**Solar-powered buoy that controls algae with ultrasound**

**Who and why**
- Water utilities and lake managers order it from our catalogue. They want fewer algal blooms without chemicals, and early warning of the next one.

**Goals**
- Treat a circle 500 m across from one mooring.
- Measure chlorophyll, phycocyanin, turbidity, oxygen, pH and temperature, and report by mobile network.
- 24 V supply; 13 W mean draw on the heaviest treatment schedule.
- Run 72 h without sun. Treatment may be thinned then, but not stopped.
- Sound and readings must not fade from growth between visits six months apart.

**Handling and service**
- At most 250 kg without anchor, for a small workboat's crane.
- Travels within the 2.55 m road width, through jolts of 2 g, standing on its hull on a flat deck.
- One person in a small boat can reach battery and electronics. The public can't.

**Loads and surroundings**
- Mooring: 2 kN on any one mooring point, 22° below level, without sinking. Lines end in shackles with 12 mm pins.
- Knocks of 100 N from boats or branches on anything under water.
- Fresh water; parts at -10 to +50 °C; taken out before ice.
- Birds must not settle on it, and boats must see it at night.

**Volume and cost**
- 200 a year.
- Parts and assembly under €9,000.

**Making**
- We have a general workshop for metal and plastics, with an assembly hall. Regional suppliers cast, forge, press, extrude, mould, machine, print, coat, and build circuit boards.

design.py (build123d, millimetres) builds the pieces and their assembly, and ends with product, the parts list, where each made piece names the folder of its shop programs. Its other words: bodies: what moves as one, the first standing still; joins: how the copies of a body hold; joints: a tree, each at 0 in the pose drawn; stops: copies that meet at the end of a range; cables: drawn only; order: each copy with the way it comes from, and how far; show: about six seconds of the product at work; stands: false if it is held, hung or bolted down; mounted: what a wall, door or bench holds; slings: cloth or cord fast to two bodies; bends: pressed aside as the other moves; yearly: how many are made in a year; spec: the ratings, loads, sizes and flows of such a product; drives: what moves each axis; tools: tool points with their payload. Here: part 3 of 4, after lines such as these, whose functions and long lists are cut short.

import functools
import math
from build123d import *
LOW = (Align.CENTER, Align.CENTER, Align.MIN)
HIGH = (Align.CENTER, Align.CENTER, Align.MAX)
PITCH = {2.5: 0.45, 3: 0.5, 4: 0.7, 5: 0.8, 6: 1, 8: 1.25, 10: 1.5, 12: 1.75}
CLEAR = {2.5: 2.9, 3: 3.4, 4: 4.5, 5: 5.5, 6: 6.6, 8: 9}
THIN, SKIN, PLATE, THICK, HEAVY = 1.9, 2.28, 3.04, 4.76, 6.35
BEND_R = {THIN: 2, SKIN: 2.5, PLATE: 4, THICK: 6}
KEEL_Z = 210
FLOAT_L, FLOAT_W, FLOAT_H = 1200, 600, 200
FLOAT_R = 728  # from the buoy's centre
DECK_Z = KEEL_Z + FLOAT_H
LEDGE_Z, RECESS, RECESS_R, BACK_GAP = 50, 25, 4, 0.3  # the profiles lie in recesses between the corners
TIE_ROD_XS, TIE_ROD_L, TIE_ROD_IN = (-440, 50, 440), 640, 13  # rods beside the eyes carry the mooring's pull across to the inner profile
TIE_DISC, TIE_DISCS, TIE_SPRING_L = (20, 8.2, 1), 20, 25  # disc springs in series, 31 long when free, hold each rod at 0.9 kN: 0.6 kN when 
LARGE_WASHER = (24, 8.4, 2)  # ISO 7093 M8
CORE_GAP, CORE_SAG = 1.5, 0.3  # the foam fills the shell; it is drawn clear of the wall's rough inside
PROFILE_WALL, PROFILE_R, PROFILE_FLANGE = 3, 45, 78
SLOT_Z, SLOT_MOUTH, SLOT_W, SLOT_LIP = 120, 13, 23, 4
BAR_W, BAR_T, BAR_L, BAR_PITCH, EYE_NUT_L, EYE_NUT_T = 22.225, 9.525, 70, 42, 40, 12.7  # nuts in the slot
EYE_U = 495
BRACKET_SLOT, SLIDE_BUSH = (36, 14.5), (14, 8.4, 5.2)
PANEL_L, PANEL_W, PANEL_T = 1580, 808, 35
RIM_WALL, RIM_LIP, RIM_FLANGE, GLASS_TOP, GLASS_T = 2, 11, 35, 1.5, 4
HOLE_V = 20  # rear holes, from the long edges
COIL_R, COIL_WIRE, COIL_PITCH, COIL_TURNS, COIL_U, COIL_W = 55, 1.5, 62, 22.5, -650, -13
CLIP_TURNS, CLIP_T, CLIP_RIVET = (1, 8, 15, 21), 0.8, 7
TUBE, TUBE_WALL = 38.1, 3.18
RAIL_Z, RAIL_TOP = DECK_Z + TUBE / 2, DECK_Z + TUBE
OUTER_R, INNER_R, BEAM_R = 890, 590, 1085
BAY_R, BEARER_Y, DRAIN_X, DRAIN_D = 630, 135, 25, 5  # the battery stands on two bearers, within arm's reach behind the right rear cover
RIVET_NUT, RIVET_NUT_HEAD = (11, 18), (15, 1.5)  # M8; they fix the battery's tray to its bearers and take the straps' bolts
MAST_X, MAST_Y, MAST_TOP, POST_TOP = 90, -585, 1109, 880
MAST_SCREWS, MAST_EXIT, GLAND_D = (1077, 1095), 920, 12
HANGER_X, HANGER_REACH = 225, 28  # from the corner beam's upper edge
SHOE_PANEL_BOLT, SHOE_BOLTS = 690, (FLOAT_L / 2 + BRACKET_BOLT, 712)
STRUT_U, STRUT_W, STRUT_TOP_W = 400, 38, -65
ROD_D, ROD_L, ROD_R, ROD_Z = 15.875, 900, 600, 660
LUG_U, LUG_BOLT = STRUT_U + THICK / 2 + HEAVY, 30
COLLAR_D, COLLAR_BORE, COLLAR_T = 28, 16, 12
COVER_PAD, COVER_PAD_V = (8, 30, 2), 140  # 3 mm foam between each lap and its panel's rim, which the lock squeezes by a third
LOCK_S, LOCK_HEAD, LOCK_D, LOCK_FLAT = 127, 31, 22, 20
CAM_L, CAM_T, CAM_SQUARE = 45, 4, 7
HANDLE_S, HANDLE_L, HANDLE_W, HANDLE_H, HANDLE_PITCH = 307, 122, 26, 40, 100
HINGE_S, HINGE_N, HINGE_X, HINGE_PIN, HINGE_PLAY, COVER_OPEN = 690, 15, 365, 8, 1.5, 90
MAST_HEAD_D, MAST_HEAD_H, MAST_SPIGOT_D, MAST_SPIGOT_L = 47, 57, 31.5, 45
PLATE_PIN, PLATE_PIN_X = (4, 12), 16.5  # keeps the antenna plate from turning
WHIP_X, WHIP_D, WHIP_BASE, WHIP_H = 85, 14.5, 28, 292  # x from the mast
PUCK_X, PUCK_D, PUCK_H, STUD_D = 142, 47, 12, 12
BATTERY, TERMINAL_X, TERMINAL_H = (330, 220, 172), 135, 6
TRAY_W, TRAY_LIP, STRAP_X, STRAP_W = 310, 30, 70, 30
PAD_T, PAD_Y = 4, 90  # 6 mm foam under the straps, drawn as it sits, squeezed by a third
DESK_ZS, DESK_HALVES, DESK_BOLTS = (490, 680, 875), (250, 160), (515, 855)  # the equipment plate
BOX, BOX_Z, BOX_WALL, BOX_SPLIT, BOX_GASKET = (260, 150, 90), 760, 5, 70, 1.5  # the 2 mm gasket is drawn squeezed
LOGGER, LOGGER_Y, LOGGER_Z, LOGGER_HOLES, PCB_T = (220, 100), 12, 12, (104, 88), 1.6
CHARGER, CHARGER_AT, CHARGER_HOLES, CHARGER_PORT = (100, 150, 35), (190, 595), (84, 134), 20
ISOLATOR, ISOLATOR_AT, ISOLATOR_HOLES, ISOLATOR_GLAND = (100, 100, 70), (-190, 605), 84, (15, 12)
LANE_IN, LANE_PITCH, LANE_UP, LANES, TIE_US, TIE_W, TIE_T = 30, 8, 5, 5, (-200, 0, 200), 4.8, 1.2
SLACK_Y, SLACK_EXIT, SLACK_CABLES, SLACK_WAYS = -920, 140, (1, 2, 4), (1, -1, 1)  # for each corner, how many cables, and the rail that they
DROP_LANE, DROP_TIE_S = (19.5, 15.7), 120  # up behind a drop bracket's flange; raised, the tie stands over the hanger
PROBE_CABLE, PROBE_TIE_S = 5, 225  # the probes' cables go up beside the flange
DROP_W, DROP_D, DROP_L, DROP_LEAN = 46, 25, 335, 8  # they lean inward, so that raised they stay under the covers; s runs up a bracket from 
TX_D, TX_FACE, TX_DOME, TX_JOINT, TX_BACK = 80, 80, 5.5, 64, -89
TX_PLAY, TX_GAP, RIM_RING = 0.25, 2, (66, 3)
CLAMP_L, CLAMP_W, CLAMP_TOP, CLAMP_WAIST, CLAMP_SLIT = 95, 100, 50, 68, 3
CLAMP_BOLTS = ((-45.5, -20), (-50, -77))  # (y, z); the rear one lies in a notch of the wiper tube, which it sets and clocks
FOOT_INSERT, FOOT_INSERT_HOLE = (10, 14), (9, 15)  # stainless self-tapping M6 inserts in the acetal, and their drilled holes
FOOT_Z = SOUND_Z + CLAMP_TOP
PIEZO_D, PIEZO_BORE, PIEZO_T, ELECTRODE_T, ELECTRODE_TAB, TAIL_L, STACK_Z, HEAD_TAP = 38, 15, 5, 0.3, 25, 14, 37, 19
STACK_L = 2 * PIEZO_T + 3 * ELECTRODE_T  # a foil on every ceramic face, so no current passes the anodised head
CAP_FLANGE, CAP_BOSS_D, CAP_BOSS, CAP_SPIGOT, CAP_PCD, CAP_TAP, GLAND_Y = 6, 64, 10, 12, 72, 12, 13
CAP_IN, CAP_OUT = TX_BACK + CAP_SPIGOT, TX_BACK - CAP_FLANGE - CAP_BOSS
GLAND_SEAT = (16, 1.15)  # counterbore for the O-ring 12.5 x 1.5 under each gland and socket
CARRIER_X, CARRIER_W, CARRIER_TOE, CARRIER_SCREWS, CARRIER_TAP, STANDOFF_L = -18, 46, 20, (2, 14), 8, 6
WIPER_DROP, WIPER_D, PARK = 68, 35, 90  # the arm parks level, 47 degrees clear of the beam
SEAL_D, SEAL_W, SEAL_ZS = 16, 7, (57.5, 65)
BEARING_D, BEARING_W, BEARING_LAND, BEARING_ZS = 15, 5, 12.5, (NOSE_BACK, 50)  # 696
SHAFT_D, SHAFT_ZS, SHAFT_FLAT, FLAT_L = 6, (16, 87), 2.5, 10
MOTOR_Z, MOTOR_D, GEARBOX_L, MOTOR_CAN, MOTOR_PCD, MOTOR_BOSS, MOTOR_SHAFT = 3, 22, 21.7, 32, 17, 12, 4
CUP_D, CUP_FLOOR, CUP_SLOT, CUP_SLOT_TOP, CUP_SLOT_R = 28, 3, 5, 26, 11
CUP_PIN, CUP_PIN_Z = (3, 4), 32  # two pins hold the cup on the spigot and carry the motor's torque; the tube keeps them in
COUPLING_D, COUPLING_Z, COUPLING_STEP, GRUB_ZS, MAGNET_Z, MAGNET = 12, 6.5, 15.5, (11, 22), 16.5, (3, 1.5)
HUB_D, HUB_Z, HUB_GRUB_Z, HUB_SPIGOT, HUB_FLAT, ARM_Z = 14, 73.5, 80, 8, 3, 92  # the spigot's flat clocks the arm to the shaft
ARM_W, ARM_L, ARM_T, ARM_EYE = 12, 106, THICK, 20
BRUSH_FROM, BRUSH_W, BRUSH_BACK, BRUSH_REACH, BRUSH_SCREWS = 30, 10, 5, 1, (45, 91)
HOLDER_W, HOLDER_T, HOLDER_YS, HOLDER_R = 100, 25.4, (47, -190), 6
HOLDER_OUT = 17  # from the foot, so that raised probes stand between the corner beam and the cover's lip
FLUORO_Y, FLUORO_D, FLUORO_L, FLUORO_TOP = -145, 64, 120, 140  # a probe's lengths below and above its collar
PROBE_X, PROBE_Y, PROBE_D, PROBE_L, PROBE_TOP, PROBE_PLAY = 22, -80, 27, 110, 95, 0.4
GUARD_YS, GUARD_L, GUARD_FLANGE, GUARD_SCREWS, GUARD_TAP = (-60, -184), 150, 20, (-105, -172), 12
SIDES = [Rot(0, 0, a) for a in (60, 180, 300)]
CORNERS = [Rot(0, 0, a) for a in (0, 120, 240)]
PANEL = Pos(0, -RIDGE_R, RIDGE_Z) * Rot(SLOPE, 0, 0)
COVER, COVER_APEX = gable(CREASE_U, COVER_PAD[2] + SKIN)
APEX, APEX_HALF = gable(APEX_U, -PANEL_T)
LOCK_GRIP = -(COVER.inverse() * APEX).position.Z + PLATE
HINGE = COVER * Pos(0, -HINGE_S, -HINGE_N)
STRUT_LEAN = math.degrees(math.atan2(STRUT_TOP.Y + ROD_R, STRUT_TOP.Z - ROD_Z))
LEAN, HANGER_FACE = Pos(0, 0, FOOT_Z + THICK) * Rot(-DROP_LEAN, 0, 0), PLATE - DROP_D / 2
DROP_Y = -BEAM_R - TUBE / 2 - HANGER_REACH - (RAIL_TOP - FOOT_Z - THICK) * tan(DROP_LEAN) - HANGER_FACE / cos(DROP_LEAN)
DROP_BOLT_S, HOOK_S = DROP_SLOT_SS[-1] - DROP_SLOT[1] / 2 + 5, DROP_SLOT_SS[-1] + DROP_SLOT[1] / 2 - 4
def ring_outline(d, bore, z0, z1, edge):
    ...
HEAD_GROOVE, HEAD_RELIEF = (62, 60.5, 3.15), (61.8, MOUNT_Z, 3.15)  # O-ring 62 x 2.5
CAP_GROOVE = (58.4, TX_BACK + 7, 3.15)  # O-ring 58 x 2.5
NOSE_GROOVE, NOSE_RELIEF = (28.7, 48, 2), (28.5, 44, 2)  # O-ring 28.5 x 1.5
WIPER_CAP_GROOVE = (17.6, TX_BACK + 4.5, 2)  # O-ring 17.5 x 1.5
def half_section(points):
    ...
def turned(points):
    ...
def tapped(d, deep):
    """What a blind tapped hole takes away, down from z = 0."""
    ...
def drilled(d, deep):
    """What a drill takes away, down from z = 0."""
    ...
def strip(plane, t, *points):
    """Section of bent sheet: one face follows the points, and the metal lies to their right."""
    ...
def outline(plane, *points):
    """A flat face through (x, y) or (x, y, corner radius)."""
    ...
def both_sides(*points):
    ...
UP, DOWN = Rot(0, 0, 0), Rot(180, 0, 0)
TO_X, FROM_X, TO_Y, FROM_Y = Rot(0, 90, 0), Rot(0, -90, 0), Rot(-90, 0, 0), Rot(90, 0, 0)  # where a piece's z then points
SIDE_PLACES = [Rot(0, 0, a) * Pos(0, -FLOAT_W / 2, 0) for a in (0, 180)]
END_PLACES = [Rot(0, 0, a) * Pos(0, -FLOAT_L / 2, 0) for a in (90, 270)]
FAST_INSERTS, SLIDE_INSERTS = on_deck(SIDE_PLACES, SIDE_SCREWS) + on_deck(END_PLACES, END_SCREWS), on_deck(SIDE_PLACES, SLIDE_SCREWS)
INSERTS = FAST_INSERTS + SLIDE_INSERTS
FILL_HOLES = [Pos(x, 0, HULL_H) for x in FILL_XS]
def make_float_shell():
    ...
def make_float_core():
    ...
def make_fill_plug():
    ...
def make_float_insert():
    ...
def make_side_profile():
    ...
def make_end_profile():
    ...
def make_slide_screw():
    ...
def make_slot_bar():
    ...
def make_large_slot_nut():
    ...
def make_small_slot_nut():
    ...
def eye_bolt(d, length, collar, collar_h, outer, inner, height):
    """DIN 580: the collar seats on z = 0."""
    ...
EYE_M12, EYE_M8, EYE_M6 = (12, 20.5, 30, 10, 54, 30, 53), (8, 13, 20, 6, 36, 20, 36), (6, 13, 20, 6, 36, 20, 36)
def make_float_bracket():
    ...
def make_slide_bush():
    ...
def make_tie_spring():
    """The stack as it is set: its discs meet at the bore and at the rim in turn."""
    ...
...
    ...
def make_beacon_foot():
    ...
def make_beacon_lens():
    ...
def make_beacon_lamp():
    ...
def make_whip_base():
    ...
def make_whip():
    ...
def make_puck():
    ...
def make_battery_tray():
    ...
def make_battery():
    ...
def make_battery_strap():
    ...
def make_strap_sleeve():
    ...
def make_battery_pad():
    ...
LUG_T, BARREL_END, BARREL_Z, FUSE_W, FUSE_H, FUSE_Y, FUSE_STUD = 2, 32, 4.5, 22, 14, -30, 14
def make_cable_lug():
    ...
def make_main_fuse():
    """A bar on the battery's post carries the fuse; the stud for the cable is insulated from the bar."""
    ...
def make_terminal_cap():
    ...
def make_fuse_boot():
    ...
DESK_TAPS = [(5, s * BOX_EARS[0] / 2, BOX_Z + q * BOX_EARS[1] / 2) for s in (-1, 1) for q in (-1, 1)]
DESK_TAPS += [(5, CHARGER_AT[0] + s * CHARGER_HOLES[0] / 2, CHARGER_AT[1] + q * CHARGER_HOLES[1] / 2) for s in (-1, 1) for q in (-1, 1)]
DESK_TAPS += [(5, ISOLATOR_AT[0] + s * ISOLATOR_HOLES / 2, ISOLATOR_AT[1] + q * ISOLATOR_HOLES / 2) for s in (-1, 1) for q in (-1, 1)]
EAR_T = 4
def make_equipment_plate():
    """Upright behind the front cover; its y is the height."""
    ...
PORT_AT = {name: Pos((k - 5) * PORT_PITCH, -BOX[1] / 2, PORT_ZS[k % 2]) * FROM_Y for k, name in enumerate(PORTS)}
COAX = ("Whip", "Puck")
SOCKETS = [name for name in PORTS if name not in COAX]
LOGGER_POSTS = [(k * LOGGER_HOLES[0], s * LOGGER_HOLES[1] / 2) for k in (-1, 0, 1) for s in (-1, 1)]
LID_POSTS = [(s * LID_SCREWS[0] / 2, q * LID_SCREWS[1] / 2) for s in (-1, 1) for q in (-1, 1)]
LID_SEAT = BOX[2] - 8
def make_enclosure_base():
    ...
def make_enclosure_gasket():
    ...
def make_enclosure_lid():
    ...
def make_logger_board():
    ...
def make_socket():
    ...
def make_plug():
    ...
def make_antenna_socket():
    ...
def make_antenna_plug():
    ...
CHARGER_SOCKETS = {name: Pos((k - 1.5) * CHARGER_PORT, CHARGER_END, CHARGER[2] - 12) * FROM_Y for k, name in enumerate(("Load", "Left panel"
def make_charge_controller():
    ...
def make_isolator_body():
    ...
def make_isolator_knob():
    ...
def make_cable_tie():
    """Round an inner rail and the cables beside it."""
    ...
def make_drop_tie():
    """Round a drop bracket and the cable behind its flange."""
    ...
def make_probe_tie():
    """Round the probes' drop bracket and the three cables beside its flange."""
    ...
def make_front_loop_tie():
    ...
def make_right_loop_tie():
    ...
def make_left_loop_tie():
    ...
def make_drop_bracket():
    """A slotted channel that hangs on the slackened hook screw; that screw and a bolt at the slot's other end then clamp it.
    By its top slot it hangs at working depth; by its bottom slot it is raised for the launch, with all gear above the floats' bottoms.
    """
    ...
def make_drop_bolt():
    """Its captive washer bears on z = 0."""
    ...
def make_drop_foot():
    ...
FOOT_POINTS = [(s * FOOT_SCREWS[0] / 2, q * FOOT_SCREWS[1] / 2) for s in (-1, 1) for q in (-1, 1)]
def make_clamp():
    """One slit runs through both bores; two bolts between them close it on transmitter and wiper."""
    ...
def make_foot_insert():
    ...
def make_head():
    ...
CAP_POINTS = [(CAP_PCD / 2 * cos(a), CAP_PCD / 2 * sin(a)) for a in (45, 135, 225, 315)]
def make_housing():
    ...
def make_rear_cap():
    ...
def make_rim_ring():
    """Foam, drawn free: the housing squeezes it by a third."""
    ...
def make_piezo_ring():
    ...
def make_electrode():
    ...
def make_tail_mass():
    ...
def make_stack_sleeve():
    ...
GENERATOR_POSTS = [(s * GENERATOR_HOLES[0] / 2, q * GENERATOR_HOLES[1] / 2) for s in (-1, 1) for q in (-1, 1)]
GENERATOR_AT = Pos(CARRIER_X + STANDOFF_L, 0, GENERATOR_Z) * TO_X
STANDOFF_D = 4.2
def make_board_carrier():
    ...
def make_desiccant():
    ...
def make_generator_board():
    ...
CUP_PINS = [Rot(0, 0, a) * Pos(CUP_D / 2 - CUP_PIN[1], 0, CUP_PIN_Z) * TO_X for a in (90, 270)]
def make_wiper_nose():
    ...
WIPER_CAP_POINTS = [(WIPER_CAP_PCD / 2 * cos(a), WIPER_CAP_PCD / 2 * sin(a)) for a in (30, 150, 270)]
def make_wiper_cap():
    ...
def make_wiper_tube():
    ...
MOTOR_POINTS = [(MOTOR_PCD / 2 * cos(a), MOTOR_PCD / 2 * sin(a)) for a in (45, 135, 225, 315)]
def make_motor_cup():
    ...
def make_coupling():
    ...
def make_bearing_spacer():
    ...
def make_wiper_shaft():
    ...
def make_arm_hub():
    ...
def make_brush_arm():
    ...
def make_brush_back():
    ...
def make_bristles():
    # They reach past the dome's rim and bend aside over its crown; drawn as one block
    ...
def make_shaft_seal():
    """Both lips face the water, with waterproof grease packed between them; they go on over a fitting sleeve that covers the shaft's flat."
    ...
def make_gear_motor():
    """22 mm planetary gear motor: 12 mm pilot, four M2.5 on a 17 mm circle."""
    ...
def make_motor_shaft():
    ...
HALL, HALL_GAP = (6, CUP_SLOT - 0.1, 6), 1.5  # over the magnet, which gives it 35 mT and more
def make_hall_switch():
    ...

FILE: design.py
# ---- Probe set

PROBE_BORES = [(0, FLUORO_Y, FLUORO_D), (-PROBE_X, PROBE_Y, PROBE_D), (PROBE_X, PROBE_Y, PROBE_D)]
# Where each probe's set screw meets it
PROBE_GRUBS = [Pos(0, FLUORO_Y - FLUORO_D / 2, -HOLDER_T / 2) * FROM_Y, Pos(-PROBE_X - PROBE_D / 2, PROBE_Y, -HOLDER_T / 2) * FROM_X, Pos(PROBE_X + PROBE_D / 2, PROBE_Y, -HOLDER_T / 2) * TO_X]
GUARD_FIXINGS = [Pos(s * HOLDER_W / 2, y, -HOLDER_T / 2) * (TO_X if s > 0 else FROM_X) for s in (-1, 1) for y in GUARD_SCREWS]
HOLDER_OUTLINE = both_sides(*[(HOLDER_W / 2, y, HOLDER_R) for y in HOLDER_YS])
HOLDER_POINTS = [(HOLDER_OUT + y, x) for x, y in FOOT_POINTS]


def make_probe_holder():
    with BuildPart() as part:
        extrude(outline(Plane.XY, *HOLDER_OUTLINE), amount=HOLDER_T, dir=(0, 0, -1))
        for x, y, d in PROBE_BORES:
            with Locations((x, y)):
                Hole((d + PROBE_PLAY) / 2)
        with Locations(*HOLDER_POINTS):
            add(drilled(*FOOT_INSERT_HOLE), mode=Mode.SUBTRACT)
        with Locations(*[p * Pos(0, 0, -2) for p in PROBE_GRUBS]):
            Cylinder(3, 20, align=LOW, mode=Mode.SUBTRACT)
        with Locations(*GUARD_FIXINGS):
            add(tapped(5, GUARD_TAP), mode=Mode.SUBTRACT)
    return part.part


GUARD_MID, GUARD_W = sum(GUARD_YS) / 2, GUARD_YS[0] - GUARD_YS[1]

def make_probe_guard():
    """One half of the matt black guard, open below so that the optics look into free water; its holes are alike on both sides of its middle."""
    x, half, root = HOLDER_W / 2 + THIN, GUARD_W / 2, HOLDER_T + 2
    with BuildPart() as part:
        extrude(strip(Plane.XY.offset(-GUARD_L), THIN, (x - GUARD_FLANGE, half), (x, half), (x, -half), (x - GUARD_FLANGE, -half)), amount=GUARD_L - root, dir=(0, 0, 1))
        with Locations((x - THIN / 2, 0, 0)):
            Box(THIN, GUARD_W - 2 * (BEND_R[THIN] + THIN + 1), root, align=HIGH)
        with BuildSketch(Plane.YZ):
            with Locations((0, -(GUARD_L + root) / 2)):
                with GridLocations(28, 0, 4, 1):
                    SlotOverall(90, 16, rotation=90)
            with Locations(*[(s * (y - GUARD_MID), -HOLDER_T / 2) for s in (-1, 1) for y in GUARD_SCREWS]):
                Circle(CLEAR[5] / 2)
            with Locations(*[(s * (PROBE_Y - GUARD_MID), -HOLDER_T / 2) for s in (-1, 1)]):
                Circle(2)
        extrude(amount=x, mode=Mode.SUBTRACT)
    return part.part


def probe_body(d, length, top):
    return [(0, top), (4, top), (7, top - 20), (d / 2, top - 22), (d / 2, 8), (d / 2 + 3, 8), (d / 2 + 3, 0), (d / 2, 0), (d / 2, 1 - length), (d / 2 - 1, -length)]


def make_fluorometer():
    with BuildPart() as part:
        revolve(half_section([*probe_body(FLUORO_D, FLUORO_L, FLUORO_TOP), (2.05, -FLUORO_L), (2.05, 10 - FLUORO_L), (0, 10 - FLUORO_L)]), axis=Axis.Z)
        with BuildSketch(Plane.XY.offset(-FLUORO_L)):  # the seams of three flush windows: chlorophyll, phycocyanin and turbidity
            with PolarLocations(18, 3, 60):
                Circle(7.5)
                Circle(7, mode=Mode.SUBTRACT)
        extrude(amount=0.3, mode=Mode.SUBTRACT)
    return part.part


PROBE_SHAFT, PROBE_HUB, PROBE_BRUSH_Z, PROBE_REACH = 4, 10, -5, 29
BLADE_W, BLADE_H, BLADE_PRESS = 1.5, 2, 0.4


def make_probe_shaft():
    with BuildPart() as part:
        Cylinder(PROBE_SHAFT / 2, 20)
        with Locations((-PROBE_SHAFT / 2 - 0.5, 0, -2)):
            Box(2, PROBE_SHAFT, 8, align=HIGH, mode=Mode.SUBTRACT)
    return part.part


def make_probe_wiper():
    with BuildPart() as part:
        with Locations((0, 0, -0.1)):
            Cylinder(PROBE_HUB / 2, 9, align=HIGH)
        with Locations((0, 0, -BLADE_H)):
            Box(PROBE_REACH, 4, 5, align=(Align.MIN, Align.CENTER, Align.MAX))
        Hole(PROBE_SHAFT / 2 + 0.02)
        with Locations(Pos(0, 0, PROBE_BRUSH_Z) * FROM_X):
            Cylinder(1.5, PROBE_HUB, align=LOW, mode=Mode.SUBTRACT)
    return part.part


def make_probe_blade():
    with BuildPart() as part:
        with Locations((PROBE_REACH, 0, -BLADE_H)):
            Box(PROBE_REACH - PROBE_HUB / 2 - 1, BLADE_W, BLADE_H + BLADE_PRESS, align=(Align.MAX, Align.CENTER, Align.MIN))
    return part.part


def make_oxygen_probe():
    return turned([*probe_body(PROBE_D, PROBE_L, PROBE_TOP), (8, -PROBE_L), (8, 2 - PROBE_L), (0, 2 - PROBE_L)])


def make_ph_probe():
    return turned([*probe_body(PROBE_D, PROBE_L, PROBE_TOP), (10, -PROBE_L), (10, 16 - PROBE_L), (4, 16 - PROBE_L), (4, 8 - PROBE_L), (0, 4 - PROBE_L, 4)])


# ---- Standard parts

def ring(d, bore, t):
    with BuildPart() as part:
        Cylinder(d / 2, t, align=LOW)
        Hole(bore / 2)
    return part.part


def bearing_ring(d, bore):
    # Balls and shields are drawn as part of the outer ring
    return turned([(bore / 2 + 0.3, BEARING_W), *ring_outline(d, bore, 0, BEARING_W, 0.3)[1:-1], (bore / 2 + 0.3, 0), (bore / 2, 0.3), (bore / 2, BEARING_W - 0.3)])


def hex_nut(across, bore, t):
    with BuildPart() as part:
        with BuildSketch():
            RegularPolygon(across / 2, 6, major_radius=False)
            Circle(bore / 2, mode=Mode.SUBTRACT)
        extrude(amount=t)
    return part.part


HEX = {6: (10, 4, 5.2, 7), 8: (13, 5.3, 6.8, 9.2)}  # across flats, head, nut's hexagon, nut with its insert
SOCKET_HEAD = {2.5: (4.5, 2), 3: (5.5, 2.5), 4: (7, 3), 5: (8.5, 4), 6: (10, 5), 8: (13, 6), 10: (16, 8)}  # head, key
BUTTON_HEAD = {6: (10.5, 3.3, 4), 8: (14, 4.4, 5)}  # head, height, key


def shank(d, length):
    return [(d / 2, 0), (d / 2, PITCH[d] / 2 - length), (d / 2 - PITCH[d] / 2, -length), (0, -length)]


def keyed(points, top, key, deep):
    with BuildPart() as part:
        revolve(half_section(points), axis=Axis.Z)
        with BuildSketch(Plane.XY.offset(top)):
            RegularPolygon(key / 2, 6, major_radius=False)
        extrude(amount=-deep, mode=Mode.SUBTRACT)
    return part.part


def hex_bolt(d, length):
    with BuildPart() as part:
        revolve(half_section([(0, 0), *shank(d, length)]), axis=Axis.Z)
        with BuildSketch():
            RegularPolygon(HEX[d][0] / 2, 6, major_radius=False)
        extrude(amount=HEX[d][1])
    return part.part


def lock_nut(d):
    across, _, hexagon, high = HEX[d]
    with BuildPart() as part:
        add(hex_nut(across, d, hexagon))
        revolve(half_section([(d / 2, high), (0.4 * across, high), (0.47 * across, hexagon), (d / 2, hexagon)]), axis=Axis.Z)
    return part.part


FLANGE = [(9, 1.2), (9, 0)]  # of an M8 flange bolt or nut


def flange_bolt(length):
    with BuildPart() as part:
        revolve(half_section([(0, 2.3), (6.4, 2.3), *FLANGE, *shank(8, length)]), axis=Axis.Z)
        with BuildSketch():
            RegularPolygon(HEX[8][0] / 2, 6, major_radius=False)
        extrude(amount=8.1)
    return part.part


def flange_nut():
    with BuildPart() as part:
        add(lock_nut(8))
        revolve(half_section([(4, 2.3), (6.4, 2.3), *FLANGE, (4, 0)]), axis=Axis.Z)
    return part.part


def stud(d, length):
    return turned([(0, 0), *shank(d, length)])


def dowel(d, length):
    return turned(ring_outline(d, 0, 0, length, d / 10))


def cap_screw(d, length):
    head, key = SOCKET_HEAD[d]
    return keyed([(0, d), (head / 2, d), (head / 2, 0), *shank(d, length)], d, key, 0.55 * d)


def button_screw(d, length):
    head, high, key = BUTTON_HEAD[d]
    return keyed([(0, high), (0.22 * head, high), (head / 2, 0.15 * high, 0.6 * head), (head / 2, 0), *shank(d, length)], high, key, 0.6 * high)


def set_screw(d, length):
    return keyed([(0, 0), *shank(d, length)], 0, d / 2, 0.4 * length)


def o_ring(bore, cord):
    with BuildPart() as part:
        Torus((bore + cord) / 2, cord / 2)
    return part.part


GLAND_END, GLAND_IN = 22, 8


def make_gland():
    with BuildPart() as part:
        revolve(half_section([(3.4, GLAND_END), (6, GLAND_END), (8.3, 16, 9), (8.3, 5.5), (6, 5.5), (6, -GLAND_IN), (3.4, -GLAND_IN)]), axis=Axis.Z)
        add(hex_nut(15, 6.8, 3.5))
    return part.part


RELIEF_STEPS, RELIEF_END = ((15, 20), (12, 28), (10, 35), (8, 42)), 42  # a stepped strain relief: each diameter, and where it ends
WET_HEX, WET_NOSE = (17, 4), 14


def stepped(start, bore):
    starts = [start, *[z for _, z in RELIEF_STEPS]]
    return [(bore / 2, RELIEF_END), *[(d / 2, z) for (d, end), begin in zip(RELIEF_STEPS[::-1], starts[-2::-1]) for z in (end, begin)]]


def make_cap_gland():
    with BuildPart() as part:
        revolve(half_section([*stepped(WET_HEX[1], 6.5), (6, WET_HEX[1]), (6, -GLAND_IN), (3.25, -GLAND_IN)]), axis=Axis.Z)
        add(hex_nut(WET_HEX[0], 6.5, WET_HEX[1]))
    return part.part


HEADER_D, HEADER_END, HEADER_FLOOR = 10, -15, -11  # the socket's inner end, which passes the thread's core
MOTOR_PLUG, MOTOR_PLUG_GRIP = (8, 3.2, 7), 0.06  # five poles at 1.25; two cut corners key it, and its flanks grip the header


def plug_body(wide):
    half = MOTOR_PLUG[1] / 2
    with BuildPart() as part:
        extrude(outline(Plane.XY.offset(HEADER_FLOOR), *both_sides((wide / 2, -half), (wide / 2, half - 1), (wide / 2 - 1, half))), amount=MOTOR_PLUG[2], dir=(0, 0, -1))
    return part.part


def make_wiper_socket():
    with BuildPart() as part:
        revolve(half_section([(0, WET_NOSE), (6, WET_NOSE), (6, -GLAND_IN), (HEADER_D / 2, -GLAND_IN), (HEADER_D / 2, HEADER_END), (0, HEADER_END)]), axis=Axis.Z)
        add(hex_nut(WET_HEX[0], 6.5, WET_HEX[1]))
        add(plug_body(MOTOR_PLUG[0] - MOTOR_PLUG_GRIP), mode=Mode.SUBTRACT)
    return part.part


def make_motor_plug():
    return plug_body(MOTOR_PLUG[0])


def make_wiper_plug():
    return turned([*stepped(WET_HEX[1] + 1, 0), (6, WET_HEX[1] + 1), (6, WET_NOSE), (0, WET_NOSE)])


# ---- Where every copy sits

def within(frames, *places):
    return [frame * place for frame in frames for place in places]


def lifted(places, z):
    return [p * Pos(0, 0, z) for p in places]


def behind(places, grip):
    """Nuts at the far side of what these bolts pass through."""
    return [p * Pos(0, 0, -grip) * DOWN for p in places]


def stood(x, y, bottom, top):
    return Pos(x, y, (bottom + top) / 2) * FROM_X


FLOATS = within(SIDES, Pos(0, -FLOAT_R, KEEL_Z))
PANELS, COVERS, HINGES = within(SIDES, PANEL), within(CORNERS, COVER), within(CORNERS, HINGE)
LOCKS = within(COVERS, Pos(0, -LOCK_S, 0))
SLOT = Pos(0, -FLOAT_W / 2, SLOT_Z) * FROM_Y
LARGE_EYES = [FLOATS[k] * SLOT * Pos(u, 0, 0) for k, u in ((0, -EYE_U), (0, 0), (0, EYE_U), (1, -EYE_U), (1, EYE_U))]
LARGE_EYE_TURNS = (90, 0, 45, 90, 90)
SMALL_EYES = within(FLOATS[2:], SLOT * Pos(-EYE_U, 0, 0), SLOT * Pos(EYE_U, 0, 0))
TIE_RODS = within(FLOATS, *[Pos(x, FLOAT_W / 2, SLOT_Z) * TO_Y for x in TIE_ROD_XS])
BRACKETS = within(SIDES, *[Pos(s * FLOAT_L / 2, -r, DECK_Z) * Rot(0, 0, 90 - 90 * s) for s in (1, -1) for r in (OUTER_R, INNER_R)])
BARS = within(BRACKETS, Pos(0, 0, SLOT_Z - FLOAT_H) * TO_X * Rot(0, 0, 90))
GUSSETS = within(SIDES, *[Pos(s * STRUT_U, -INNER_R, RAIL_TOP) for s in (-1, 1)])
OUTWARD = ((-1, FROM_X), (1, TO_X))
COLLARS = within(SIDES, *[Pos(s * LUG_U, -ROD_R, ROD_Z) * way for s, way in OUTWARD])
PINS = within(HINGES, *[Pos(s * (HINGE_X + THICK / 2 + HINGE_PLAY), 0, 0) * way * DOWN for s, way in OUTWARD])
RIVETS = within(PANELS, *[p * Pos(CLIP_RIVET, 0, CLIP_T) for p in CLIPS])
MAST_AT = Pos(-MAST_X, MAST_Y, MAST_TOP)
TOP_PLATE = MAST_AT * Pos(0, 0, MAST_HEAD_H + HEAVY)
STUDS = within([TOP_PLATE], Pos(WHIP_X, 0, 0), Pos(PUCK_X, 0, 0))
MAST_GLAND = Pos(-MAST_X, MAST_Y - TUBE / 2, MAST_EXIT) * FROM_Y
BAY = CORNERS[1] * Pos(0, -BAY_R, RAIL_TOP + PLATE) * Rot(0, 0, 180)  # on the tray; the leads leave toward the buoy's middle
STRAPS = [BAY * Pos(s * STRAP_X, 0, RIVET_NUT_HEAD[1]) for s in (-1, 1)]
STRAP_FIXINGS = within([BAY], *[Pos(s * STRAP_X, q * BEARER_Y, 0) for s in (-1, 1) for q in (-1, 1)])
MINUS, PLUS = [BAY * Pos(s * TERMINAL_X, 0, BATTERY[2] + TERMINAL_H) for s in (1, -1)]
FUSE_TOP = PLUS * Pos(0, FUSE_Y, FUSE_H)
DESK = Pos(0, MAST_Y - TUBE / 2 - HEAVY, 0) * FROM_Y
BOX_AT, CHARGER_PLACE, ISOLATOR_PLACE = DESK * Pos(0, BOX_Z), DESK * Pos(*CHARGER_AT), DESK * Pos(*ISOLATOR_AT)
LOGGER_AT = BOX_AT * Pos(0, LOGGER_Y, LOGGER_Z)
LOOP_TIES = ("Front loop tie", "Right loop tie", "Left loop tie")
STATIONS = ((0, 1, 0), (1, -1, -30), (1, 1, 60), (2, 1, 30), (2, -1, 90))  # corner, side of it, heading; the last has the probes
DROPS = [CORNERS[k] * Pos(s * HANGER_X, DROP_Y, 0) for k, s, _ in STATIONS]
LEANS = within(DROPS, LEAN)
FEET = [drop * Pos(0, 0, FOOT_Z) * Rot(0, 0, heading) for drop, (_, _, heading) in zip(DROPS, STATIONS)]
TXS, HOLDER = within(FEET[:4], Pos(0, -CLAMP_L / 2, -CLAMP_TOP) * FROM_Y), FEET[4] * Pos(-HOLDER_OUT, 0, 0)
FOOT_FIXINGS = within(FEET[:4], *[Pos(*p) for p in FOOT_POINTS]) + within([HOLDER], *[Pos(*p) for p in HOLDER_POINTS])
WIPERS = within(TXS, Pos(0, -WIPER_DROP, 0) * Rot(0, 0, 90 - PARK))
PROBES = [HOLDER * Pos(x, y) for x, y, _ in PROBE_BORES]
TAIL_Z = STACK_Z - STACK_L - TAIL_L
ELECTRODES = [Pos(0, 0, STACK_Z - ELECTRODE_T - k * (PIEZO_T + ELECTRODE_T)) * Rot(0, 0, a) for k, a in enumerate((-15, 15, -15))]  # minus, plus, minus
CAP_GLANDS, WIPER_SOCKET = [Pos(0, s * GLAND_Y, CAP_OUT) * DOWN for s in (1, -1)], Pos(0, -WIPER_DROP, -CLAMP_L) * DOWN


def in_groove(groove):
    return Pos(0, 0, groove[1] - groove[2] / 2)


AT = {
    "Outer rail": within(SIDES, Pos(0, -OUTER_R, RAIL_Z)),
    "Corner beam": within(CORNERS, Pos(0, -BEAM_R, RAIL_Z)),
    "Inner rail": within(SIDES, Pos(0, -INNER_R, RAIL_Z)),
    "Rear bearer": [CORNERS[1] * Pos(0, -BAY_R - BEARER_Y, RAIL_Z)],
    "Middle bearer": [CORNERS[1] * Pos(0, -BAY_R + BEARER_Y, RAIL_Z)],
    "Front bearer": [Pos(0, MAST_Y, RAIL_Z)],
    "Hanger": LEANS,
    "Hanger bar": within(LEANS, Pos(0, HANGER_FACE + PLATE, (DROP_BOLT_S + HOOK_S) / 2) * FROM_Y * Rot(0, 0, 90)),
    "Hook screw": within(LEANS, Pos(0, -DROP_D / 2, HOOK_S) * FROM_Y),
    "Cable tray": lifted(CORNERS, RAIL_TOP),
    "Post": [stood(MAST_X, MAST_Y, RAIL_TOP, POST_TOP)],
    "Mast": [stood(-MAST_X, MAST_Y, RAIL_TOP, MAST_TOP)],
    "Hinge arm": within(CORNERS, *[Pos(s * HINGE_X, HINGE.position.Y, HINGE.position.Z) for s in (-1, 1)]),
    "Float shell": FLOATS,
    "Float core": lifted(FLOATS, -CORE_SAG),
    "Fill plug": within(FLOATS, *FILL_HOLES),
    "Float insert": within(FLOATS, *INSERTS),
    "Side profile": within(FLOATS, *SIDE_PLACES),
    "End profile": within(FLOATS, *END_PLACES),
    "Profile screw": lifted(within(FLOATS, *FAST_INSERTS), PROFILE_WALL),
    "Slide screw": within(FLOATS, *SLIDE_INSERTS),
    "Slot bar": lifted(BARS, -SLOT_LIP),
    "Large slot nut": lifted(LARGE_EYES, -SLOT_LIP),
    "Small slot nut": [*within(FLOATS, *[SLOT * Pos(x, 0, BAR_T + PROFILE_WALL - RECESS) for x in TIE_ROD_XS]), *lifted(SMALL_EYES, -SLOT_LIP)],
    "Tie rod": lifted(TIE_RODS, TIE_ROD_IN + TIE_ROD_L - FLOAT_W),
    "Tie washer": within(TIE_RODS, UP, Pos(0, 0, LARGE_WASHER[2] + TIE_SPRING_L)),
    "Tie spring": lifted(TIE_RODS, LARGE_WASHER[2]),
    "Tie nut": lifted(TIE_RODS, 2 * LARGE_WASHER[2] + TIE_SPRING_L),
    "Mooring eye": [p * Rot(0, 0, a) for p, a in zip(LARGE_EYES, LARGE_EYE_TURNS)],
    "Towing eye": SMALL_EYES,
    "Float bracket": BRACKETS,
    "Slot bolt": within(BARS, *[Pos(s * BAR_PITCH / 2, 0, THICK) for s in (-1, 1)]),
    "Left shoe": PANELS,
    "Right shoe": PANELS,
    "Strut bracket": GUSSETS,
    "Cross rod": within(SIDES, Pos(0, -ROD_R, ROD_Z) * TO_X),
    "Strut": within(SIDES, *[Pos(s * (LUG_U - HEAVY / 2), -ROD_R, ROD_Z) * Rot(-STRUT_LEAN, 0, 0) * FROM_X for s in (-1, 1)]),
    "Rod collar": COLLARS,
    "Collar screw": within(COLLARS, Pos(0, ROD_D / 2 + 8, COLLAR_T / 2) * TO_Y),
    "Strut lug": within(PANELS, *[Pos(s * LUG_U, -HOLE_V, -PANEL_T) * DOWN * Rot(0, 0, -90 * s) for s in (-1, 1)]),
    "Strut bolt": within(PANELS, *[Pos(s * (LUG_U - HEAVY), -HOLE_V, STRUT_TOP_W) * way * DOWN for s, way in OUTWARD]),
    "Panel rim": PANELS,
    "Panel laminate": PANELS,
    "Panel cells": PANELS,
    "Panel busbars": PANELS,
    "Panel back": PANELS,
    "Lug bolt": lifted(within(PANELS, *LUG_BOLTS), THICK),
    "Heel bolt": lifted(within(PANELS, *HEEL_BOLTS), PLATE),
    "Apex bracket": within(CORNERS, APEX),
    "Apex bolt": lifted(within(PANELS, *APEX_BOLTS), PLATE),
    "Net eye": within(PANELS, *NET_EYES),
    "Bird net": [Pos(0, 0, NET_KNOT.Z)],
    "Bird coil": within(PANELS, Pos(COIL_U, COIL_R + COIL_WIRE / 2, COIL_W) * TO_X * Rot(0, 0, -90)),
    "Coil clip": within(PANELS, *CLIPS),
    "Clip rivet": RIVETS,
    "Rivet mandrel": RIVETS,
    "Cover": COVERS,
    "Cover pad": within(CORNERS, *[side * PANEL * Pos(s * (PANEL_L - COVER_PAD[0]) / 2, -COVER_PAD_V, 0) for side, s in ((SIDES[0], -1), (SIDES[2], 1))]),
    "Hinge ear": within(HINGES, *[Pos(s * (HINGE_X + THICK + HINGE_PLAY), 0, 0) for s in (-1, 1)]),
    "Hinge pin": PINS,
    "Handle": within(COVERS, Pos(0, -HANDLE_S, 0)),
    "Handle screw": within(COVERS, Pos(0, -HANDLE_PITCH, 0) * STAY_EYE),
    "Stay eye": within(COVERS, STAY_EYE),
    "Stay cord": CORNERS,
    "Lock barrel": LOCKS,
    "Lock plug": LOCKS,
    "Lock cam": LOCKS,
    "Cam screw": behind(LOCKS, LOCK_GRIP + CAM_T),
    "Lock nut": behind(LOCKS, SKIN),
    "Mast head": [MAST_AT],
    "Mast screw": [Pos(-MAST_X, MAST_Y + TUBE / 2, z) * TO_Y for z in MAST_SCREWS],
    "Mast gland": [MAST_GLAND],
    "Plate pin": [MAST_AT * Pos(PLATE_PIN_X, 0, MAST_HEAD_H - PLATE_PIN[1] / 2)],
    "Antenna plate": lifted([TOP_PLATE], -HEAVY),
    "Beacon base": [TOP_PLATE],
    "Beacon foot": [TOP_PLATE],
    "Beacon lens": [TOP_PLATE],
    "Beacon lamp": [TOP_PLATE],
    "Whip base": STUDS[:1],
    "Whip": STUDS[:1],
    "Puck": STUDS[1:],
    "Antenna nut": behind(STUDS, HEAVY),
    "Battery tray": lifted([BAY], -PLATE),
    "Rivet nut": STRAP_FIXINGS,
    "Battery": [BAY],
    "Battery strap": STRAPS,
    "Strap sleeve": STRAPS,
    "Strap bolt": lifted(STRAP_FIXINGS, RIVET_NUT_HEAD[1] + THIN),
    "Battery pad": [BAY * Pos(s * STRAP_X, q * PAD_Y, BATTERY[2] + PAD_T) for s in (-1, 1) for q in (-1, 1)],
    "Main fuse": [PLUS],
    "Cable lug": [MINUS, FUSE_TOP],
    "Terminal bolt": lifted([MINUS, PLUS], LUG_T),
    "Fuse nut": lifted([FUSE_TOP], LUG_T),
    "Terminal cap": [MINUS],
    "Fuse boot": [PLUS],
    "Equipment plate": [DESK],
    "Equipment screw": [DESK * Pos(x, z, EAR_T) for _, x, z in DESK_TAPS],
    "Enclosure base": [BOX_AT],
    "Enclosure gasket": [BOX_AT],
    "Enclosure lid": [BOX_AT],
    "Lid screw": [BOX_AT * Pos(*p, LID_SEAT) for p in LID_POSTS],
    "Logger board": [LOGGER_AT],
    "Logger screw": [LOGGER_AT * Pos(*p, PCB_T) for p in LOGGER_POSTS],
    "Socket": [BOX_AT * PORT_AT[name] for name in SOCKETS],
    "Plug": [BOX_AT * PORT_AT[name] for name in SOCKETS],
    "Antenna socket": [BOX_AT * PORT_AT[name] for name in COAX],
    "Antenna plug": [BOX_AT * PORT_AT[name] for name in COAX],
    "Panel plug": within(PANELS, PANEL_SOCKET),
    "Power plug": within([CHARGER_PLACE], *CHARGER_SOCKETS.values()),
    "Charge controller": [CHARGER_PLACE],
    "Isolator body": [ISOLATOR_PLACE],
    "Isolator knob": lifted([ISOLATOR_PLACE], ISOLATOR[2]),
    "Cable tie": within(SIDES[::2], *[Pos(u, -INNER_R, RAIL_Z) for u in TIE_US]),
    **{name: within([corner * Pos(0, 0, RAIL_TOP)], *slack_ties(way)) for name, corner, way in zip(LOOP_TIES, CORNERS, SLACK_WAYS)},
    "Drop bracket": LEANS,
    "Drop foot": within(DROPS, Pos(0, 0, FOOT_Z)),
    "Drop tie": lifted(LEANS[:4], DROP_TIE_S),
    "Probe tie": lifted(LEANS[4:], PROBE_TIE_S),
    "Drop bolt": within(LEANS, Pos(0, -DROP_D / 2, DROP_BOLT_S) * FROM_Y),
    "Foot insert": FOOT_FIXINGS,
    "Foot screw": lifted(FOOT_FIXINGS, THICK),
    "Clamp": TXS,
    "Clamp washer": within(TXS, *[Pos(s * CLAMP_WAIST / 2, y, z) * way for s, way in OUTWARD for y, z in CLAMP_BOLTS]),
    "Clamp bolt": within(TXS, *[Pos(CLAMP_WAIST / 2 + 1.6, y, z) * TO_X for y, z in CLAMP_BOLTS]),
    "Head": TXS,
    "Rim ring": lifted(TXS, TX_JOINT - RIM_RING[1]),
    "Head seal": within(TXS, in_groove(HEAD_GROOVE)),
    "Piezo ring": within(TXS, *lifted(ELECTRODES[1:], ELECTRODE_T)),
    "Electrode": within(TXS, *ELECTRODES),
    "Stack sleeve": lifted(TXS, STACK_Z - STACK_L + 0.4),
    "Tail mass": lifted(TXS, TAIL_Z),
    "Stack bolt": within(TXS, Pos(0, 0, TAIL_Z) * DOWN),
    "Housing": TXS,
    "Rear cap": TXS,
    "Cap seal": within(TXS, in_groove(CAP_GROOVE)),
    "Cap screw": within(TXS, *[Pos(*p, TX_BACK - CAP_FLANGE) * DOWN for p in CAP_POINTS]),
    "Cap gland": within(TXS, *CAP_GLANDS),
    "Gland seal": lifted(within(TXS, *CAP_GLANDS, WIPER_SOCKET), -GLAND_SEAT[1] / 2),
    "Board carrier": TXS,
    "Carrier screw": within(TXS, *[Pos(x, 0, CAP_IN + THIN) for x in CARRIER_SCREWS]),
    "Standoff": within(TXS, *[GENERATOR_AT * Pos(*p, -STANDOFF_L) for p in GENERATOR_POSTS]),
    "Desiccant": TXS,
    "Generator board": within(TXS, GENERATOR_AT),
    "Generator screw": within(TXS, *[GENERATOR_AT * Pos(*p, PCB_T) for p in GENERATOR_POSTS]),
    "Wiper nose": WIPERS,
    "Nose seal": within(WIPERS, in_groove(NOSE_GROOVE)),
    "Shaft seal": within(WIPERS, *[Pos(0, 0, z) for z in SEAL_ZS]),
    "Bearing outer": within(WIPERS, *[Pos(0, 0, z) for z in BEARING_ZS]),
    "Bearing inner": within(WIPERS, *[Pos(0, 0, z) for z in BEARING_ZS]),
    "Bearing spacer": WIPERS,
    "Motor cup": WIPERS,
    "Cup pin": within(WIPERS, *CUP_PINS),
    "Gear motor": lifted(WIPERS, MOTOR_Z),
    "Motor shaft": lifted(WIPERS, MOTOR_Z),
    "Motor screw": within(WIPERS, *[Pos(*p, MOTOR_Z + CUP_FLOOR) for p in MOTOR_POINTS]),
    "Coupling": WIPERS,
    "Motor grub": within(WIPERS, Pos(0.5 - MOTOR_SHAFT / 2 - 4, 0, GRUB_ZS[0]) * FROM_X),
    "Shaft grub": within(WIPERS, Pos(-SHAFT_FLAT - 4, 0, GRUB_ZS[1]) * FROM_X),
    "Magnet": within(WIPERS, Pos(MAGNET[1] - COUPLING_D / 2, 0, MAGNET_Z) * FROM_X),
    "Hall switch": within(WIPERS, Pos(-COUPLING_D / 2 - HALL_GAP - HALL[0] / 2, 0, MAGNET_Z)),
    "Wiper shaft": WIPERS,
    "Wiper tube": WIPERS,
    "Wiper cap": WIPERS,
    "Wiper cap seal": within(WIPERS, in_groove(WIPER_CAP_GROOVE)),
    "Wiper cap screw": within(WIPERS, *[Pos(*p, -CLAMP_L) * DOWN for p in WIPER_CAP_POINTS]),
    "Wiper socket": within(TXS, WIPER_SOCKET),
    "Motor plug": within(TXS, WIPER_SOCKET),
    "Wiper plug": within(TXS, WIPER_SOCKET),
    "Arm hub": WIPERS,
    "Hub grub": within(WIPERS, Pos(-SHAFT_FLAT - 5, 0, HUB_GRUB_Z) * FROM_X),
    "Brush arm": lifted(WIPERS, ARM_Z),
    "Brush back": lifted(WIPERS, ARM_Z),
    "Bristles": lifted(WIPERS, ARM_Z),
    "Brush screw": within(WIPERS, *[Pos(x, 0, ARM_Z + ARM_T) for x in BRUSH_SCREWS]),
    "Probe holder": [HOLDER],
    "Fluorometer": PROBES[:1],
    "Probe shaft": lifted(PROBES[:1], -FLUORO_L),

    "Probe wiper": lifted(PROBES[:1], -FLUORO_L),
    "Probe blade": lifted(PROBES[:1], -FLUORO_L),
    "Wiper grub": within(PROBES[:1], Pos(0.5 - PROBE_SHAFT / 2 - 4, 0, PROBE_BRUSH_Z - FLUORO_L) * FROM_X),
    "Oxygen probe": PROBES[1:2],
    "pH probe": PROBES[2:],
    "Probe grub": lifted(within([HOLDER], *PROBE_GRUBS), 12),
    "Probe guard": [HOLDER * Pos(0, GUARD_MID, 0) * Rot(0, 0, a) for a in (0, 180)],
    "Guard screw": lifted(within([HOLDER], *GUARD_FIXINGS), THIN),
}

# Bolts through the frame's tubes: (the tube, where the head bears, what lies over the tube, what lies under it)
CLAMPED, SLIDING = THICK + LARGE_WASHER[2], SLIDE_BUSH[2] + LARGE_WASHER[2]
FRAME_BOLTS = [(f"{rail}-{k + 1}", side * Pos(s * u, -r, RAIL_TOP + over), over, under)
               for rail, u, r, over, unders in (("Outer rail", SHOE_BOLTS[0], OUTER_R, PLATE, (CLAMPED, SLIDING)), ("Inner rail", SHOE_BOLTS[0], INNER_R, 0, (CLAMPED, SLIDING)),
                                                ("Outer rail", SHOE_BOLTS[1], OUTER_R, PLATE, (0, 0)))
               for k, side in enumerate(SIDES) for s, under in zip((-1, 1), unders)]
FRAME_BOLTS += [(post, DESK * Pos(s * MAST_X, z), HEAVY, 0) for s, post in ((-1, "Mast-1"), (1, "Post-1")) for z in DESK_BOLTS]
AT["Crush sleeve"] = [p * Pos(0, 0, -over - CRUSH_L) for _, p, over, _ in FRAME_BOLTS]
AT["Shoe bolt"] = [p for _, p, over, under in FRAME_BOLTS if under and over]
AT["Bracket bolt"] = [p for _, p, over, under in FRAME_BOLTS if under and not over]
AT["Frame bolt"] = [p for _, p, over, under in FRAME_BOLTS if not under]
AT["Slide bush"] = [p * Pos(0, 0, -over - TUBE) * DOWN for _, p, over, under in FRAME_BOLTS if under == SLIDING]
AT["Bracket washer"] = [p * Pos(0, 0, LARGE_WASHER[2] - over - TUBE - under) * DOWN for _, p, over, under in FRAME_BOLTS if under]
AT["Frame nut"] = [nut for _, p, over, under in FRAME_BOLTS for nut in behind([p], over + TUBE + under)]
for nut, bolt, grip in (("Strut nut", "Strut bolt", HEAVY + THICK), ("Lug nut", "Lug bolt", THICK + RIM_WALL), ("Heel nut", "Heel bolt", PLATE + RIM_WALL),
                        ("Apex nut", "Apex bolt", PLATE + RIM_WALL), ("Eye nut", "Net eye", RIM_WALL), ("Hinge nut", "Hinge pin", THICK), ("Clamp nut", "Clamp bolt", CLAMP_WAIST + 3.2)):
    AT[nut] = behind(AT[bolt], grip)


def copies(name, piece):
    return [place * piece for place in AT[name]]


if __name__ == "__main__":
    assembly = Compound(children=[
        *copies("Outer rail", make_outer_rail()),  # Outer rail
        *copies("Corner beam", make_corner_beam()),  # Corner beam
        *copies("Inner rail", make_inner_rail()),  # Inner rail
        *copies("Rear bearer", make_rear_bearer()),  # Rear bearer
        *copies("Middle bearer", make_middle_bearer()),  # Middle bearer
        *copies("Front bearer", make_front_bearer()),  # Front bearer
        *copies("Hanger", make_hanger()),  # Hanger
        *copies("Hanger bar", make_hanger_bar()),  # Hanger bar
        *copies("Hook screw", cap_screw(8, 20)),  # Hook screw
        *copies("Cable tray", make_cable_tray()),  # Cable tray
        *copies("Post", make_post()),  # Post
        *copies("Mast", make_mast()),  # Mast
        *copies("Hinge arm", make_hinge_arm()),  # Hinge arm
        *copies("Float shell", make_float_shell()),  # Float shell
        *copies("Float core", make_float_core()),  # Float core
        *copies("Fill plug", make_fill_plug()),  # Fill plug
        *copies("Float insert", make_float_insert()),  # Float insert
        *copies("Side profile", make_side_profile()),  # Side profile
        *copies("End profile", make_end_profile()),  # End profile
        *copies("Profile screw", button_screw(8, 16)),  # Profile screw
        *copies("Slide screw", make_slide_screw()),  # Slide screw
        *copies("Slot bar", make_slot_bar()),  # Slot bar
        *copies("Large slot nut", make_large_slot_nut()),  # Large slot nut
        *copies("Small slot nut", make_small_slot_nut()),  # Small slot nut
        *copies("Tie rod", stud(8, TIE_ROD_L)),  # Tie rod
        *copies("Tie washer", ring(*LARGE_WASHER)),  # Tie washer
        *copies("Tie spring", make_tie_spring()),  # Tie spring
        *copies("Tie nut", lock_nut(8)),  # Tie nut
        *copies("Mooring eye", eye_bolt(*EYE_M12)),  # Mooring eye
        *copies("Towing eye", eye_bolt(*EYE_M8)),  # Towing eye
        *copies("Float bracket", make_float_bracket()),  # Float bracket
        *copies("Slot bolt", hex_bolt(8, 20)),  # Slot bolt
        *copies("Left shoe", make_left_shoe()),  # Left shoe
        *copies("Right shoe", make_right_shoe()),  # Right shoe
        *copies("Strut bracket", make_strut_bracket()),  # Strut bracket
        *copies("Cross rod", make_cross_rod()),  # Cross rod
        *copies("Strut", make_strut()),  # Strut
        *copies("Rod collar", make_rod_collar()),  # Rod collar
        *copies("Collar screw", set_screw(6, 8)),  # Collar screw
        *copies("Strut lug", make_strut_lug()),  # Strut lug
        *copies("Strut bolt", hex_bolt(8, 25)),  # Strut bolt
        *copies("Panel rim", make_panel_rim()),  # Panel rim
        *copies("Panel laminate", make_panel_laminate()),  # Panel laminate
        *copies("Panel cells", make_panel_cells()),  # Panel cells
        *copies("Panel busbars", make_panel_busbars()),  # Panel busbars
        *copies("Panel back", make_panel_back()),  # Panel back
        *copies("Lug bolt", hex_bolt(8, 20)),  # Lug bolt
        *copies("Heel bolt", hex_bolt(8, 16)),  # Heel bolt
        *copies("Apex bracket", make_apex_bracket()),  # Apex bracket
        *copies("Apex bolt", hex_bolt(6, 16)),  # Apex bolt
        *copies("Net eye", eye_bolt(*EYE_M6)),  # Net eye
        *copies("Bird net", make_bird_net()),  # Bird net
        *copies("Bird coil", make_bird_coil()),  # Bird coil
        *copies("Coil clip", make_coil_clip()),  # Coil clip
        *copies("Clip rivet", make_clip_rivet()),  # Clip rivet
        *copies("Rivet mandrel", make_rivet_mandrel()),  # Rivet mandrel
        *copies("Cover", make_cover()),  # Cover
        *copies("Cover pad", make_cover_pad()),  # Cover pad
        *copies("Hinge ear", make_hinge_ear()),  # Hinge ear
        *copies("Hinge pin", make_hinge_pin()),  # Hinge pin
        *copies("Handle", make_handle()),  # Handle
        *copies("Handle screw", button_screw(6, 12)),  # Handle screw
        *copies("Stay eye", eye_bolt(*EYE_M6)),  # Stay eye
        *copies("Stay cord", make_stay_cord()),  # Stay cord
        *copies("Lock barrel", make_lock_barrel()),  # Lock barrel
        *copies("Lock plug", make_lock_plug()),  # Lock plug
        *copies("Lock cam", make_lock_cam()),  # Lock cam
        *copies("Cam screw", cap_screw(5, 10)),  # Cam screw
        *copies("Lock nut", make_lock_nut()),  # Lock nut
        *copies("Mast head", make_mast_head()),  # Mast head
        *copies("Mast screw", button_screw(6, 12)),  # Mast screw
        *copies("Mast gland", make_gland()),  # Mast gland
        *copies("Plate pin", dowel(*PLATE_PIN)),  # Plate pin
        *copies("Antenna plate", make_antenna_plate()),  # Antenna plate
        *copies("Beacon base", make_beacon_base()),  # Beacon base
        *copies("Beacon foot", make_beacon_foot()),  # Beacon foot
        *copies("Beacon lens", make_beacon_lens()),  # Beacon lens
        *copies("Beacon lamp", make_beacon_lamp()),  # Beacon lamp
        *copies("Whip base", make_whip_base()),  # Whip base
        *copies("Whip", make_whip()),  # Whip
        *copies("Puck", make_puck()),  # Puck
        *copies("Antenna nut", hex_nut(18, 12, 6)),  # Antenna nut
        *copies("Battery tray", make_battery_tray()),  # Battery tray
        *copies("Rivet nut", make_rivet_nut()),  # Rivet nut
        *copies("Battery", make_battery()),  # Battery
        *copies("Battery strap", make_battery_strap()),  # Battery strap
        *copies("Strap sleeve", make_strap_sleeve()),  # Strap sleeve
        *copies("Strap bolt", flange_bolt(25)),  # Strap bolt
        *copies("Battery pad", make_battery_pad()),  # Battery pad
        *copies("Main fuse", make_main_fuse()),  # Main fuse
        *copies("Cable lug", make_cable_lug()),  # Cable lug
        *copies("Terminal bolt", hex_bolt(8, 16)),  # Terminal bolt
        *copies("Fuse nut", lock_nut(8)),  # Fuse nut
        *copies("Terminal cap", make_terminal_cap()),  # Terminal cap
        *copies("Fuse boot", make_fuse_boot()),  # Fuse boot
        *copies("Equipment plate", make_equipment_plate()),  # Equipment plate
        *copies("Equipment screw", cap_screw(5, 10)),  # Equipment screw
        *copies("Enclosure base", make_enclosure_base()),  # Enclosure base
        *copies("Enclosure gasket", make_enclosure_gasket()),  # Enclosure gasket
        *copies("Enclosure lid", make_enclosure_lid()),  # Enclosure lid
        *copies("Lid screw", cap_screw(4, 20)),  # Lid screw
        *copies("Logger board", make_logger_board()),  # Logger board
        *copies("Logger screw", cap_screw(3, 8)),  # Logger screw
        *copies("Socket", make_socket()),  # Socket
        *copies("Plug", make_plug()),  # Plug
        *copies("Antenna socket", make_antenna_socket()),  # Antenna socket
        *copies("Antenna plug", make_antenna_plug()),  # Antenna plug
        *copies("Panel plug", make_plug()),  # Panel plug
        *copies("Power plug", make_plug()),  # Power plug
        *copies("Charge controller", make_charge_controller()),  # Charge controller
        *copies("Isolator body", make_isolator_body()),  # Isolator body
        *copies("Isolator knob", make_isolator_knob()),  # Isolator knob
        *copies("Cable tie", make_cable_tie()),  # Cable tie
        *copies("Front loop tie", make_front_loop_tie()),  # Front loop tie
        *copies("Right loop tie", make_right_loop_tie()),  # Right loop tie
        *copies("Left loop tie", make_left_loop_tie()),  # Left loop tie
        *copies("Drop bracket", make_drop_bracket()),  # Drop bracket
        *copies("Drop foot", make_drop_foot()),  # Drop foot
        *copies("Drop tie", make_drop_tie()),  # Drop tie
        *copies("Probe tie", make_probe_tie()),  # Probe tie
        *copies("Drop bolt", make_drop_bolt()),  # Drop bolt
        *copies("Foot insert", make_foot_insert()),  # Foot insert
        *copies("Foot screw", cap_screw(6, 18)),  # Foot screw
        *copies("Clamp", make_clamp()),  # Clamp
        *copies("Clamp washer", ring(18, 6.4, 1.6)),  # Clamp washer
        *copies("Clamp bolt", hex_bolt(6, 80)),  # Clamp bolt
        *copies("Head", make_head()),  # Head
        *copies("Rim ring", make_rim_ring()),  # Rim ring
        *copies("Head seal", o_ring(62, 2.5)),  # Head seal
        *copies("Piezo ring", make_piezo_ring()),  # Piezo ring
        *copies("Electrode", make_electrode()),  # Electrode
        *copies("Stack sleeve", make_stack_sleeve()),  # Stack sleeve
        *copies("Tail mass", make_tail_mass()),  # Tail mass
        *copies("Stack bolt", cap_screw(10, 40)),  # Stack bolt
        *copies("Housing", make_housing()),  # Housing
        *copies("Rear cap", make_rear_cap()),  # Rear cap
        *copies("Cap seal", o_ring(58, 2.5)),  # Cap seal
        *copies("Cap screw", cap_screw(3, 16)),  # Cap screw
        *copies("Cap gland", make_cap_gland()),  # Cap gland
        *copies("Gland seal", o_ring(12.5, 1.5)),  # Gland seal
        *copies("Board carrier", make_board_carrier()),  # Board carrier
        *copies("Carrier screw", cap_screw(3, 8)),  # Carrier screw
        *copies("Standoff", ring(STANDOFF_D, 3, STANDOFF_L)),  # Standoff
        *copies("Desiccant", make_desiccant()),  # Desiccant
        *copies("Generator board", make_generator_board()),  # Generator board
        *copies("Generator screw", cap_screw(3, 6)),  # Generator screw
        *copies("Wiper nose", make_wiper_nose()),  # Wiper nose
        *copies("Nose seal", o_ring(28.5, 1.5)),  # Nose seal
        *copies("Shaft seal", make_shaft_seal()),  # Shaft seal
        *copies("Bearing outer", bearing_ring(BEARING_D, 9)),  # Bearing outer
        *copies("Bearing inner", bearing_ring(8.9, SHAFT_D)),  # Bearing inner
        *copies("Bearing spacer", make_bearing_spacer()),  # Bearing spacer
        *copies("Motor cup", make_motor_cup()),  # Motor cup
        *copies("Cup pin", dowel(*CUP_PIN)),  # Cup pin
        *copies("Gear motor", make_gear_motor()),  # Gear motor
        *copies("Motor shaft", make_motor_shaft()),  # Motor shaft
        *copies("Motor screw", cap_screw(2.5, 6)),  # Motor screw
        *copies("Coupling", make_coupling()),  # Coupling
        *copies("Motor grub", set_screw(3, 4)),  # Motor grub
        *copies("Shaft grub", set_screw(3, 4)),  # Shaft grub
        *copies("Magnet", turned(ring_outline(MAGNET[0], 0, 0, MAGNET[1], 0.15))),  # Magnet
        *copies("Hall switch", make_hall_switch()),  # Hall switch
        *copies("Wiper shaft", make_wiper_shaft()),  # Wiper shaft
        *copies("Wiper tube", make_wiper_tube()),  # Wiper tube
        *copies("Wiper cap", make_wiper_cap()),  # Wiper cap
        *copies("Wiper cap seal", o_ring(17.5, 1.5)),  # Wiper cap seal
        *copies("Wiper cap screw", cap_screw(3, 16)),  # Wiper cap screw
        *copies("Wiper socket", make_wiper_socket()),  # Wiper socket
        *copies("Motor plug", make_motor_plug()),  # Motor plug
        *copies("Wiper plug", make_wiper_plug()),  # Wiper plug
        *copies("Arm hub", make_arm_hub()),  # Arm hub
        *copies("Hub grub", set_screw(4, 5)),  # Hub grub
        *copies("Brush arm", make_brush_arm()),  # Brush arm
        *copies("Brush back", make_brush_back()),  # Brush back
        *copies("Bristles", make_bristles()),  # Bristles
        *copies("Brush screw", cap_screw(3, 8)),  # Brush screw
        *copies("Probe holder", make_probe_holder()),  # Probe holder
        *copies("Fluorometer", make_fluorometer()),  # Fluorometer
        *copies("Probe shaft", make_probe_shaft()),  # Probe shaft
        *copies("Probe wiper", make_probe_wiper()),  # Probe wiper
        *copies("Probe blade", make_probe_blade()),  # Probe blade
        *copies("Wiper grub", set_screw(3, 4)),  # Wiper grub
        *copies("Oxygen probe", make_oxygen_probe()),  # Oxygen probe
        *copies("pH probe", make_ph_probe()),  # pH probe
        *copies("Probe grub", set_screw(6, 12)),  # Probe grub
        *copies("Probe guard", make_probe_guard()),  # Probe guard
        *copies("Guard screw", cap_screw(5, 12)),  # Guard screw
        *copies("Crush sleeve", make_crush_sleeve()),  # Crush sleeve
        *copies("Shoe bolt", flange_bolt(60)),  # Shoe bolt
        *copies("Bracket bolt", flange_bolt(60)),  # Bracket bolt
        *copies("Frame bolt", flange_bolt(55)),  # Frame bolt
        *copies("Slide bush", make_slide_bush()),  # Slide bush
        *copies("Bracket washer", ring(*LARGE_WASHER)),  # Bracket washer
        *copies("Frame nut", flange_nut()),  # Frame nut
        *copies("Strut nut", lock_nut(8)),  # Strut nut
        *copies("Lug nut", lock_nut(8)),  # Lug nut
        *copies("Heel nut", lock_nut(8)),  # Heel nut
        *copies("Apex nut", lock_nut(6)),  # Apex nut
        *copies("Eye nut", lock_nut(6)),  # Eye nut
        *copies("Hinge nut", lock_nut(6)),  # Hinge nut
        *copies("Clamp nut", lock_nut(6)),  # Clamp nut
    ])


# ---- The product

def ids(names, unit=0, units=1):
    """The copies of these pieces that belong to one of several like units."""
    return [f"{name}-{k + 1}" for name in names.split(", ") for k in range(unit * len(AT[name]) // units, (unit + 1) * len(AT[name]) // units)]


def place_of(copy):
    name, _, number = copy.rpartition("-")
    return AT[name][int(number) - 1]


def point(place, *p):
    return [round(v, 2) for v in (place * Pos(*p)).position]


def heading(place, *way):
    return [round(v, 5) for v in ((place * Pos(*way)).position - place.position).normalized()]


def thread(male, d, a, b, pitch=None):
    """From a to b: points, or heights on the piece's axis."""
    return {"male": male, "d": d, "pitch": pitch or PITCH[d], "from": a if isinstance(a, tuple) else (0, 0, a), "to": b if isinstance(b, tuple) else (0, 0, b)}


def socket_thread(place):
    return thread(True, 12, *[tuple(point(place, 0, 0, z)) for z in NOSE_THREAD], 1)


def made(name, material, finish, *threads):
    return {name: {"folder": name.lower().replace(" ", "_"), "material": material, "finish": finish, **({"threads": list(threads)} if threads else {})}}


def bought(name, what, material, finish, grams, *threads):
    return {name: {"bought": what, "material": material, "finish": finish, "grams": grams, **({"threads": list(threads)} if threads else {})}}


SHEET, SECTION, BAR, A4, POM, BRASS = "aluminium 5052-H32", "aluminium 6063-T6", "aluminium 6061-T6", "stainless steel 316", "acetal (POM)", "brass C260"
WHITE, GREY, BLACK, STEEL = "white paint", "light grey paint", "black plastic", "stainless steel"
PANEL_UNIT = "framed solar panel 36 V 250 W, 1580 x 808 x 35, 64 half cells, IP67 junction box with keyed power socket, rim drilled to order"
LOCK_UNIT = "quarter-turn cam lock 22 x 53, cam 45, triangular key, IP65"
BEACON_UNIT = "LED marine beacon 24 V 1 W, 88 x 88, M20 stud, IP68"
WHIP_UNIT = "4G whip antenna, 290 mm, M12 stud"
BOX_UNIT = "die-cast aluminium enclosure 260 x 150 x 90, flanged, IP67, tapped to order"
ISOLATOR_UNIT = "enclosed four-pole DC cam switch 60 V 40 A with detent, three poles break early and make late, eight glands, IP66"
MOTOR_UNIT = "planetary gear motor 22 mm, 24 V 0.15 A, 400:1, 12 rpm, 0.6 N m"
RIVET_UNIT = "blind rivet 3.2 x 6, dome, aluminium, grip 1.5 to 3.5"
BRUSH_UNIT = "epoxy-set nylon strip brush 76 x 10, two M3 inserts"
BLADE_UNIT = "replaceable probe wiper with silicone blade, 29 long, bore 4"
FLUORO_UNIT = "three-channel fluorometer 24 V 1 W with wiper gear motor, RS485, IP68"
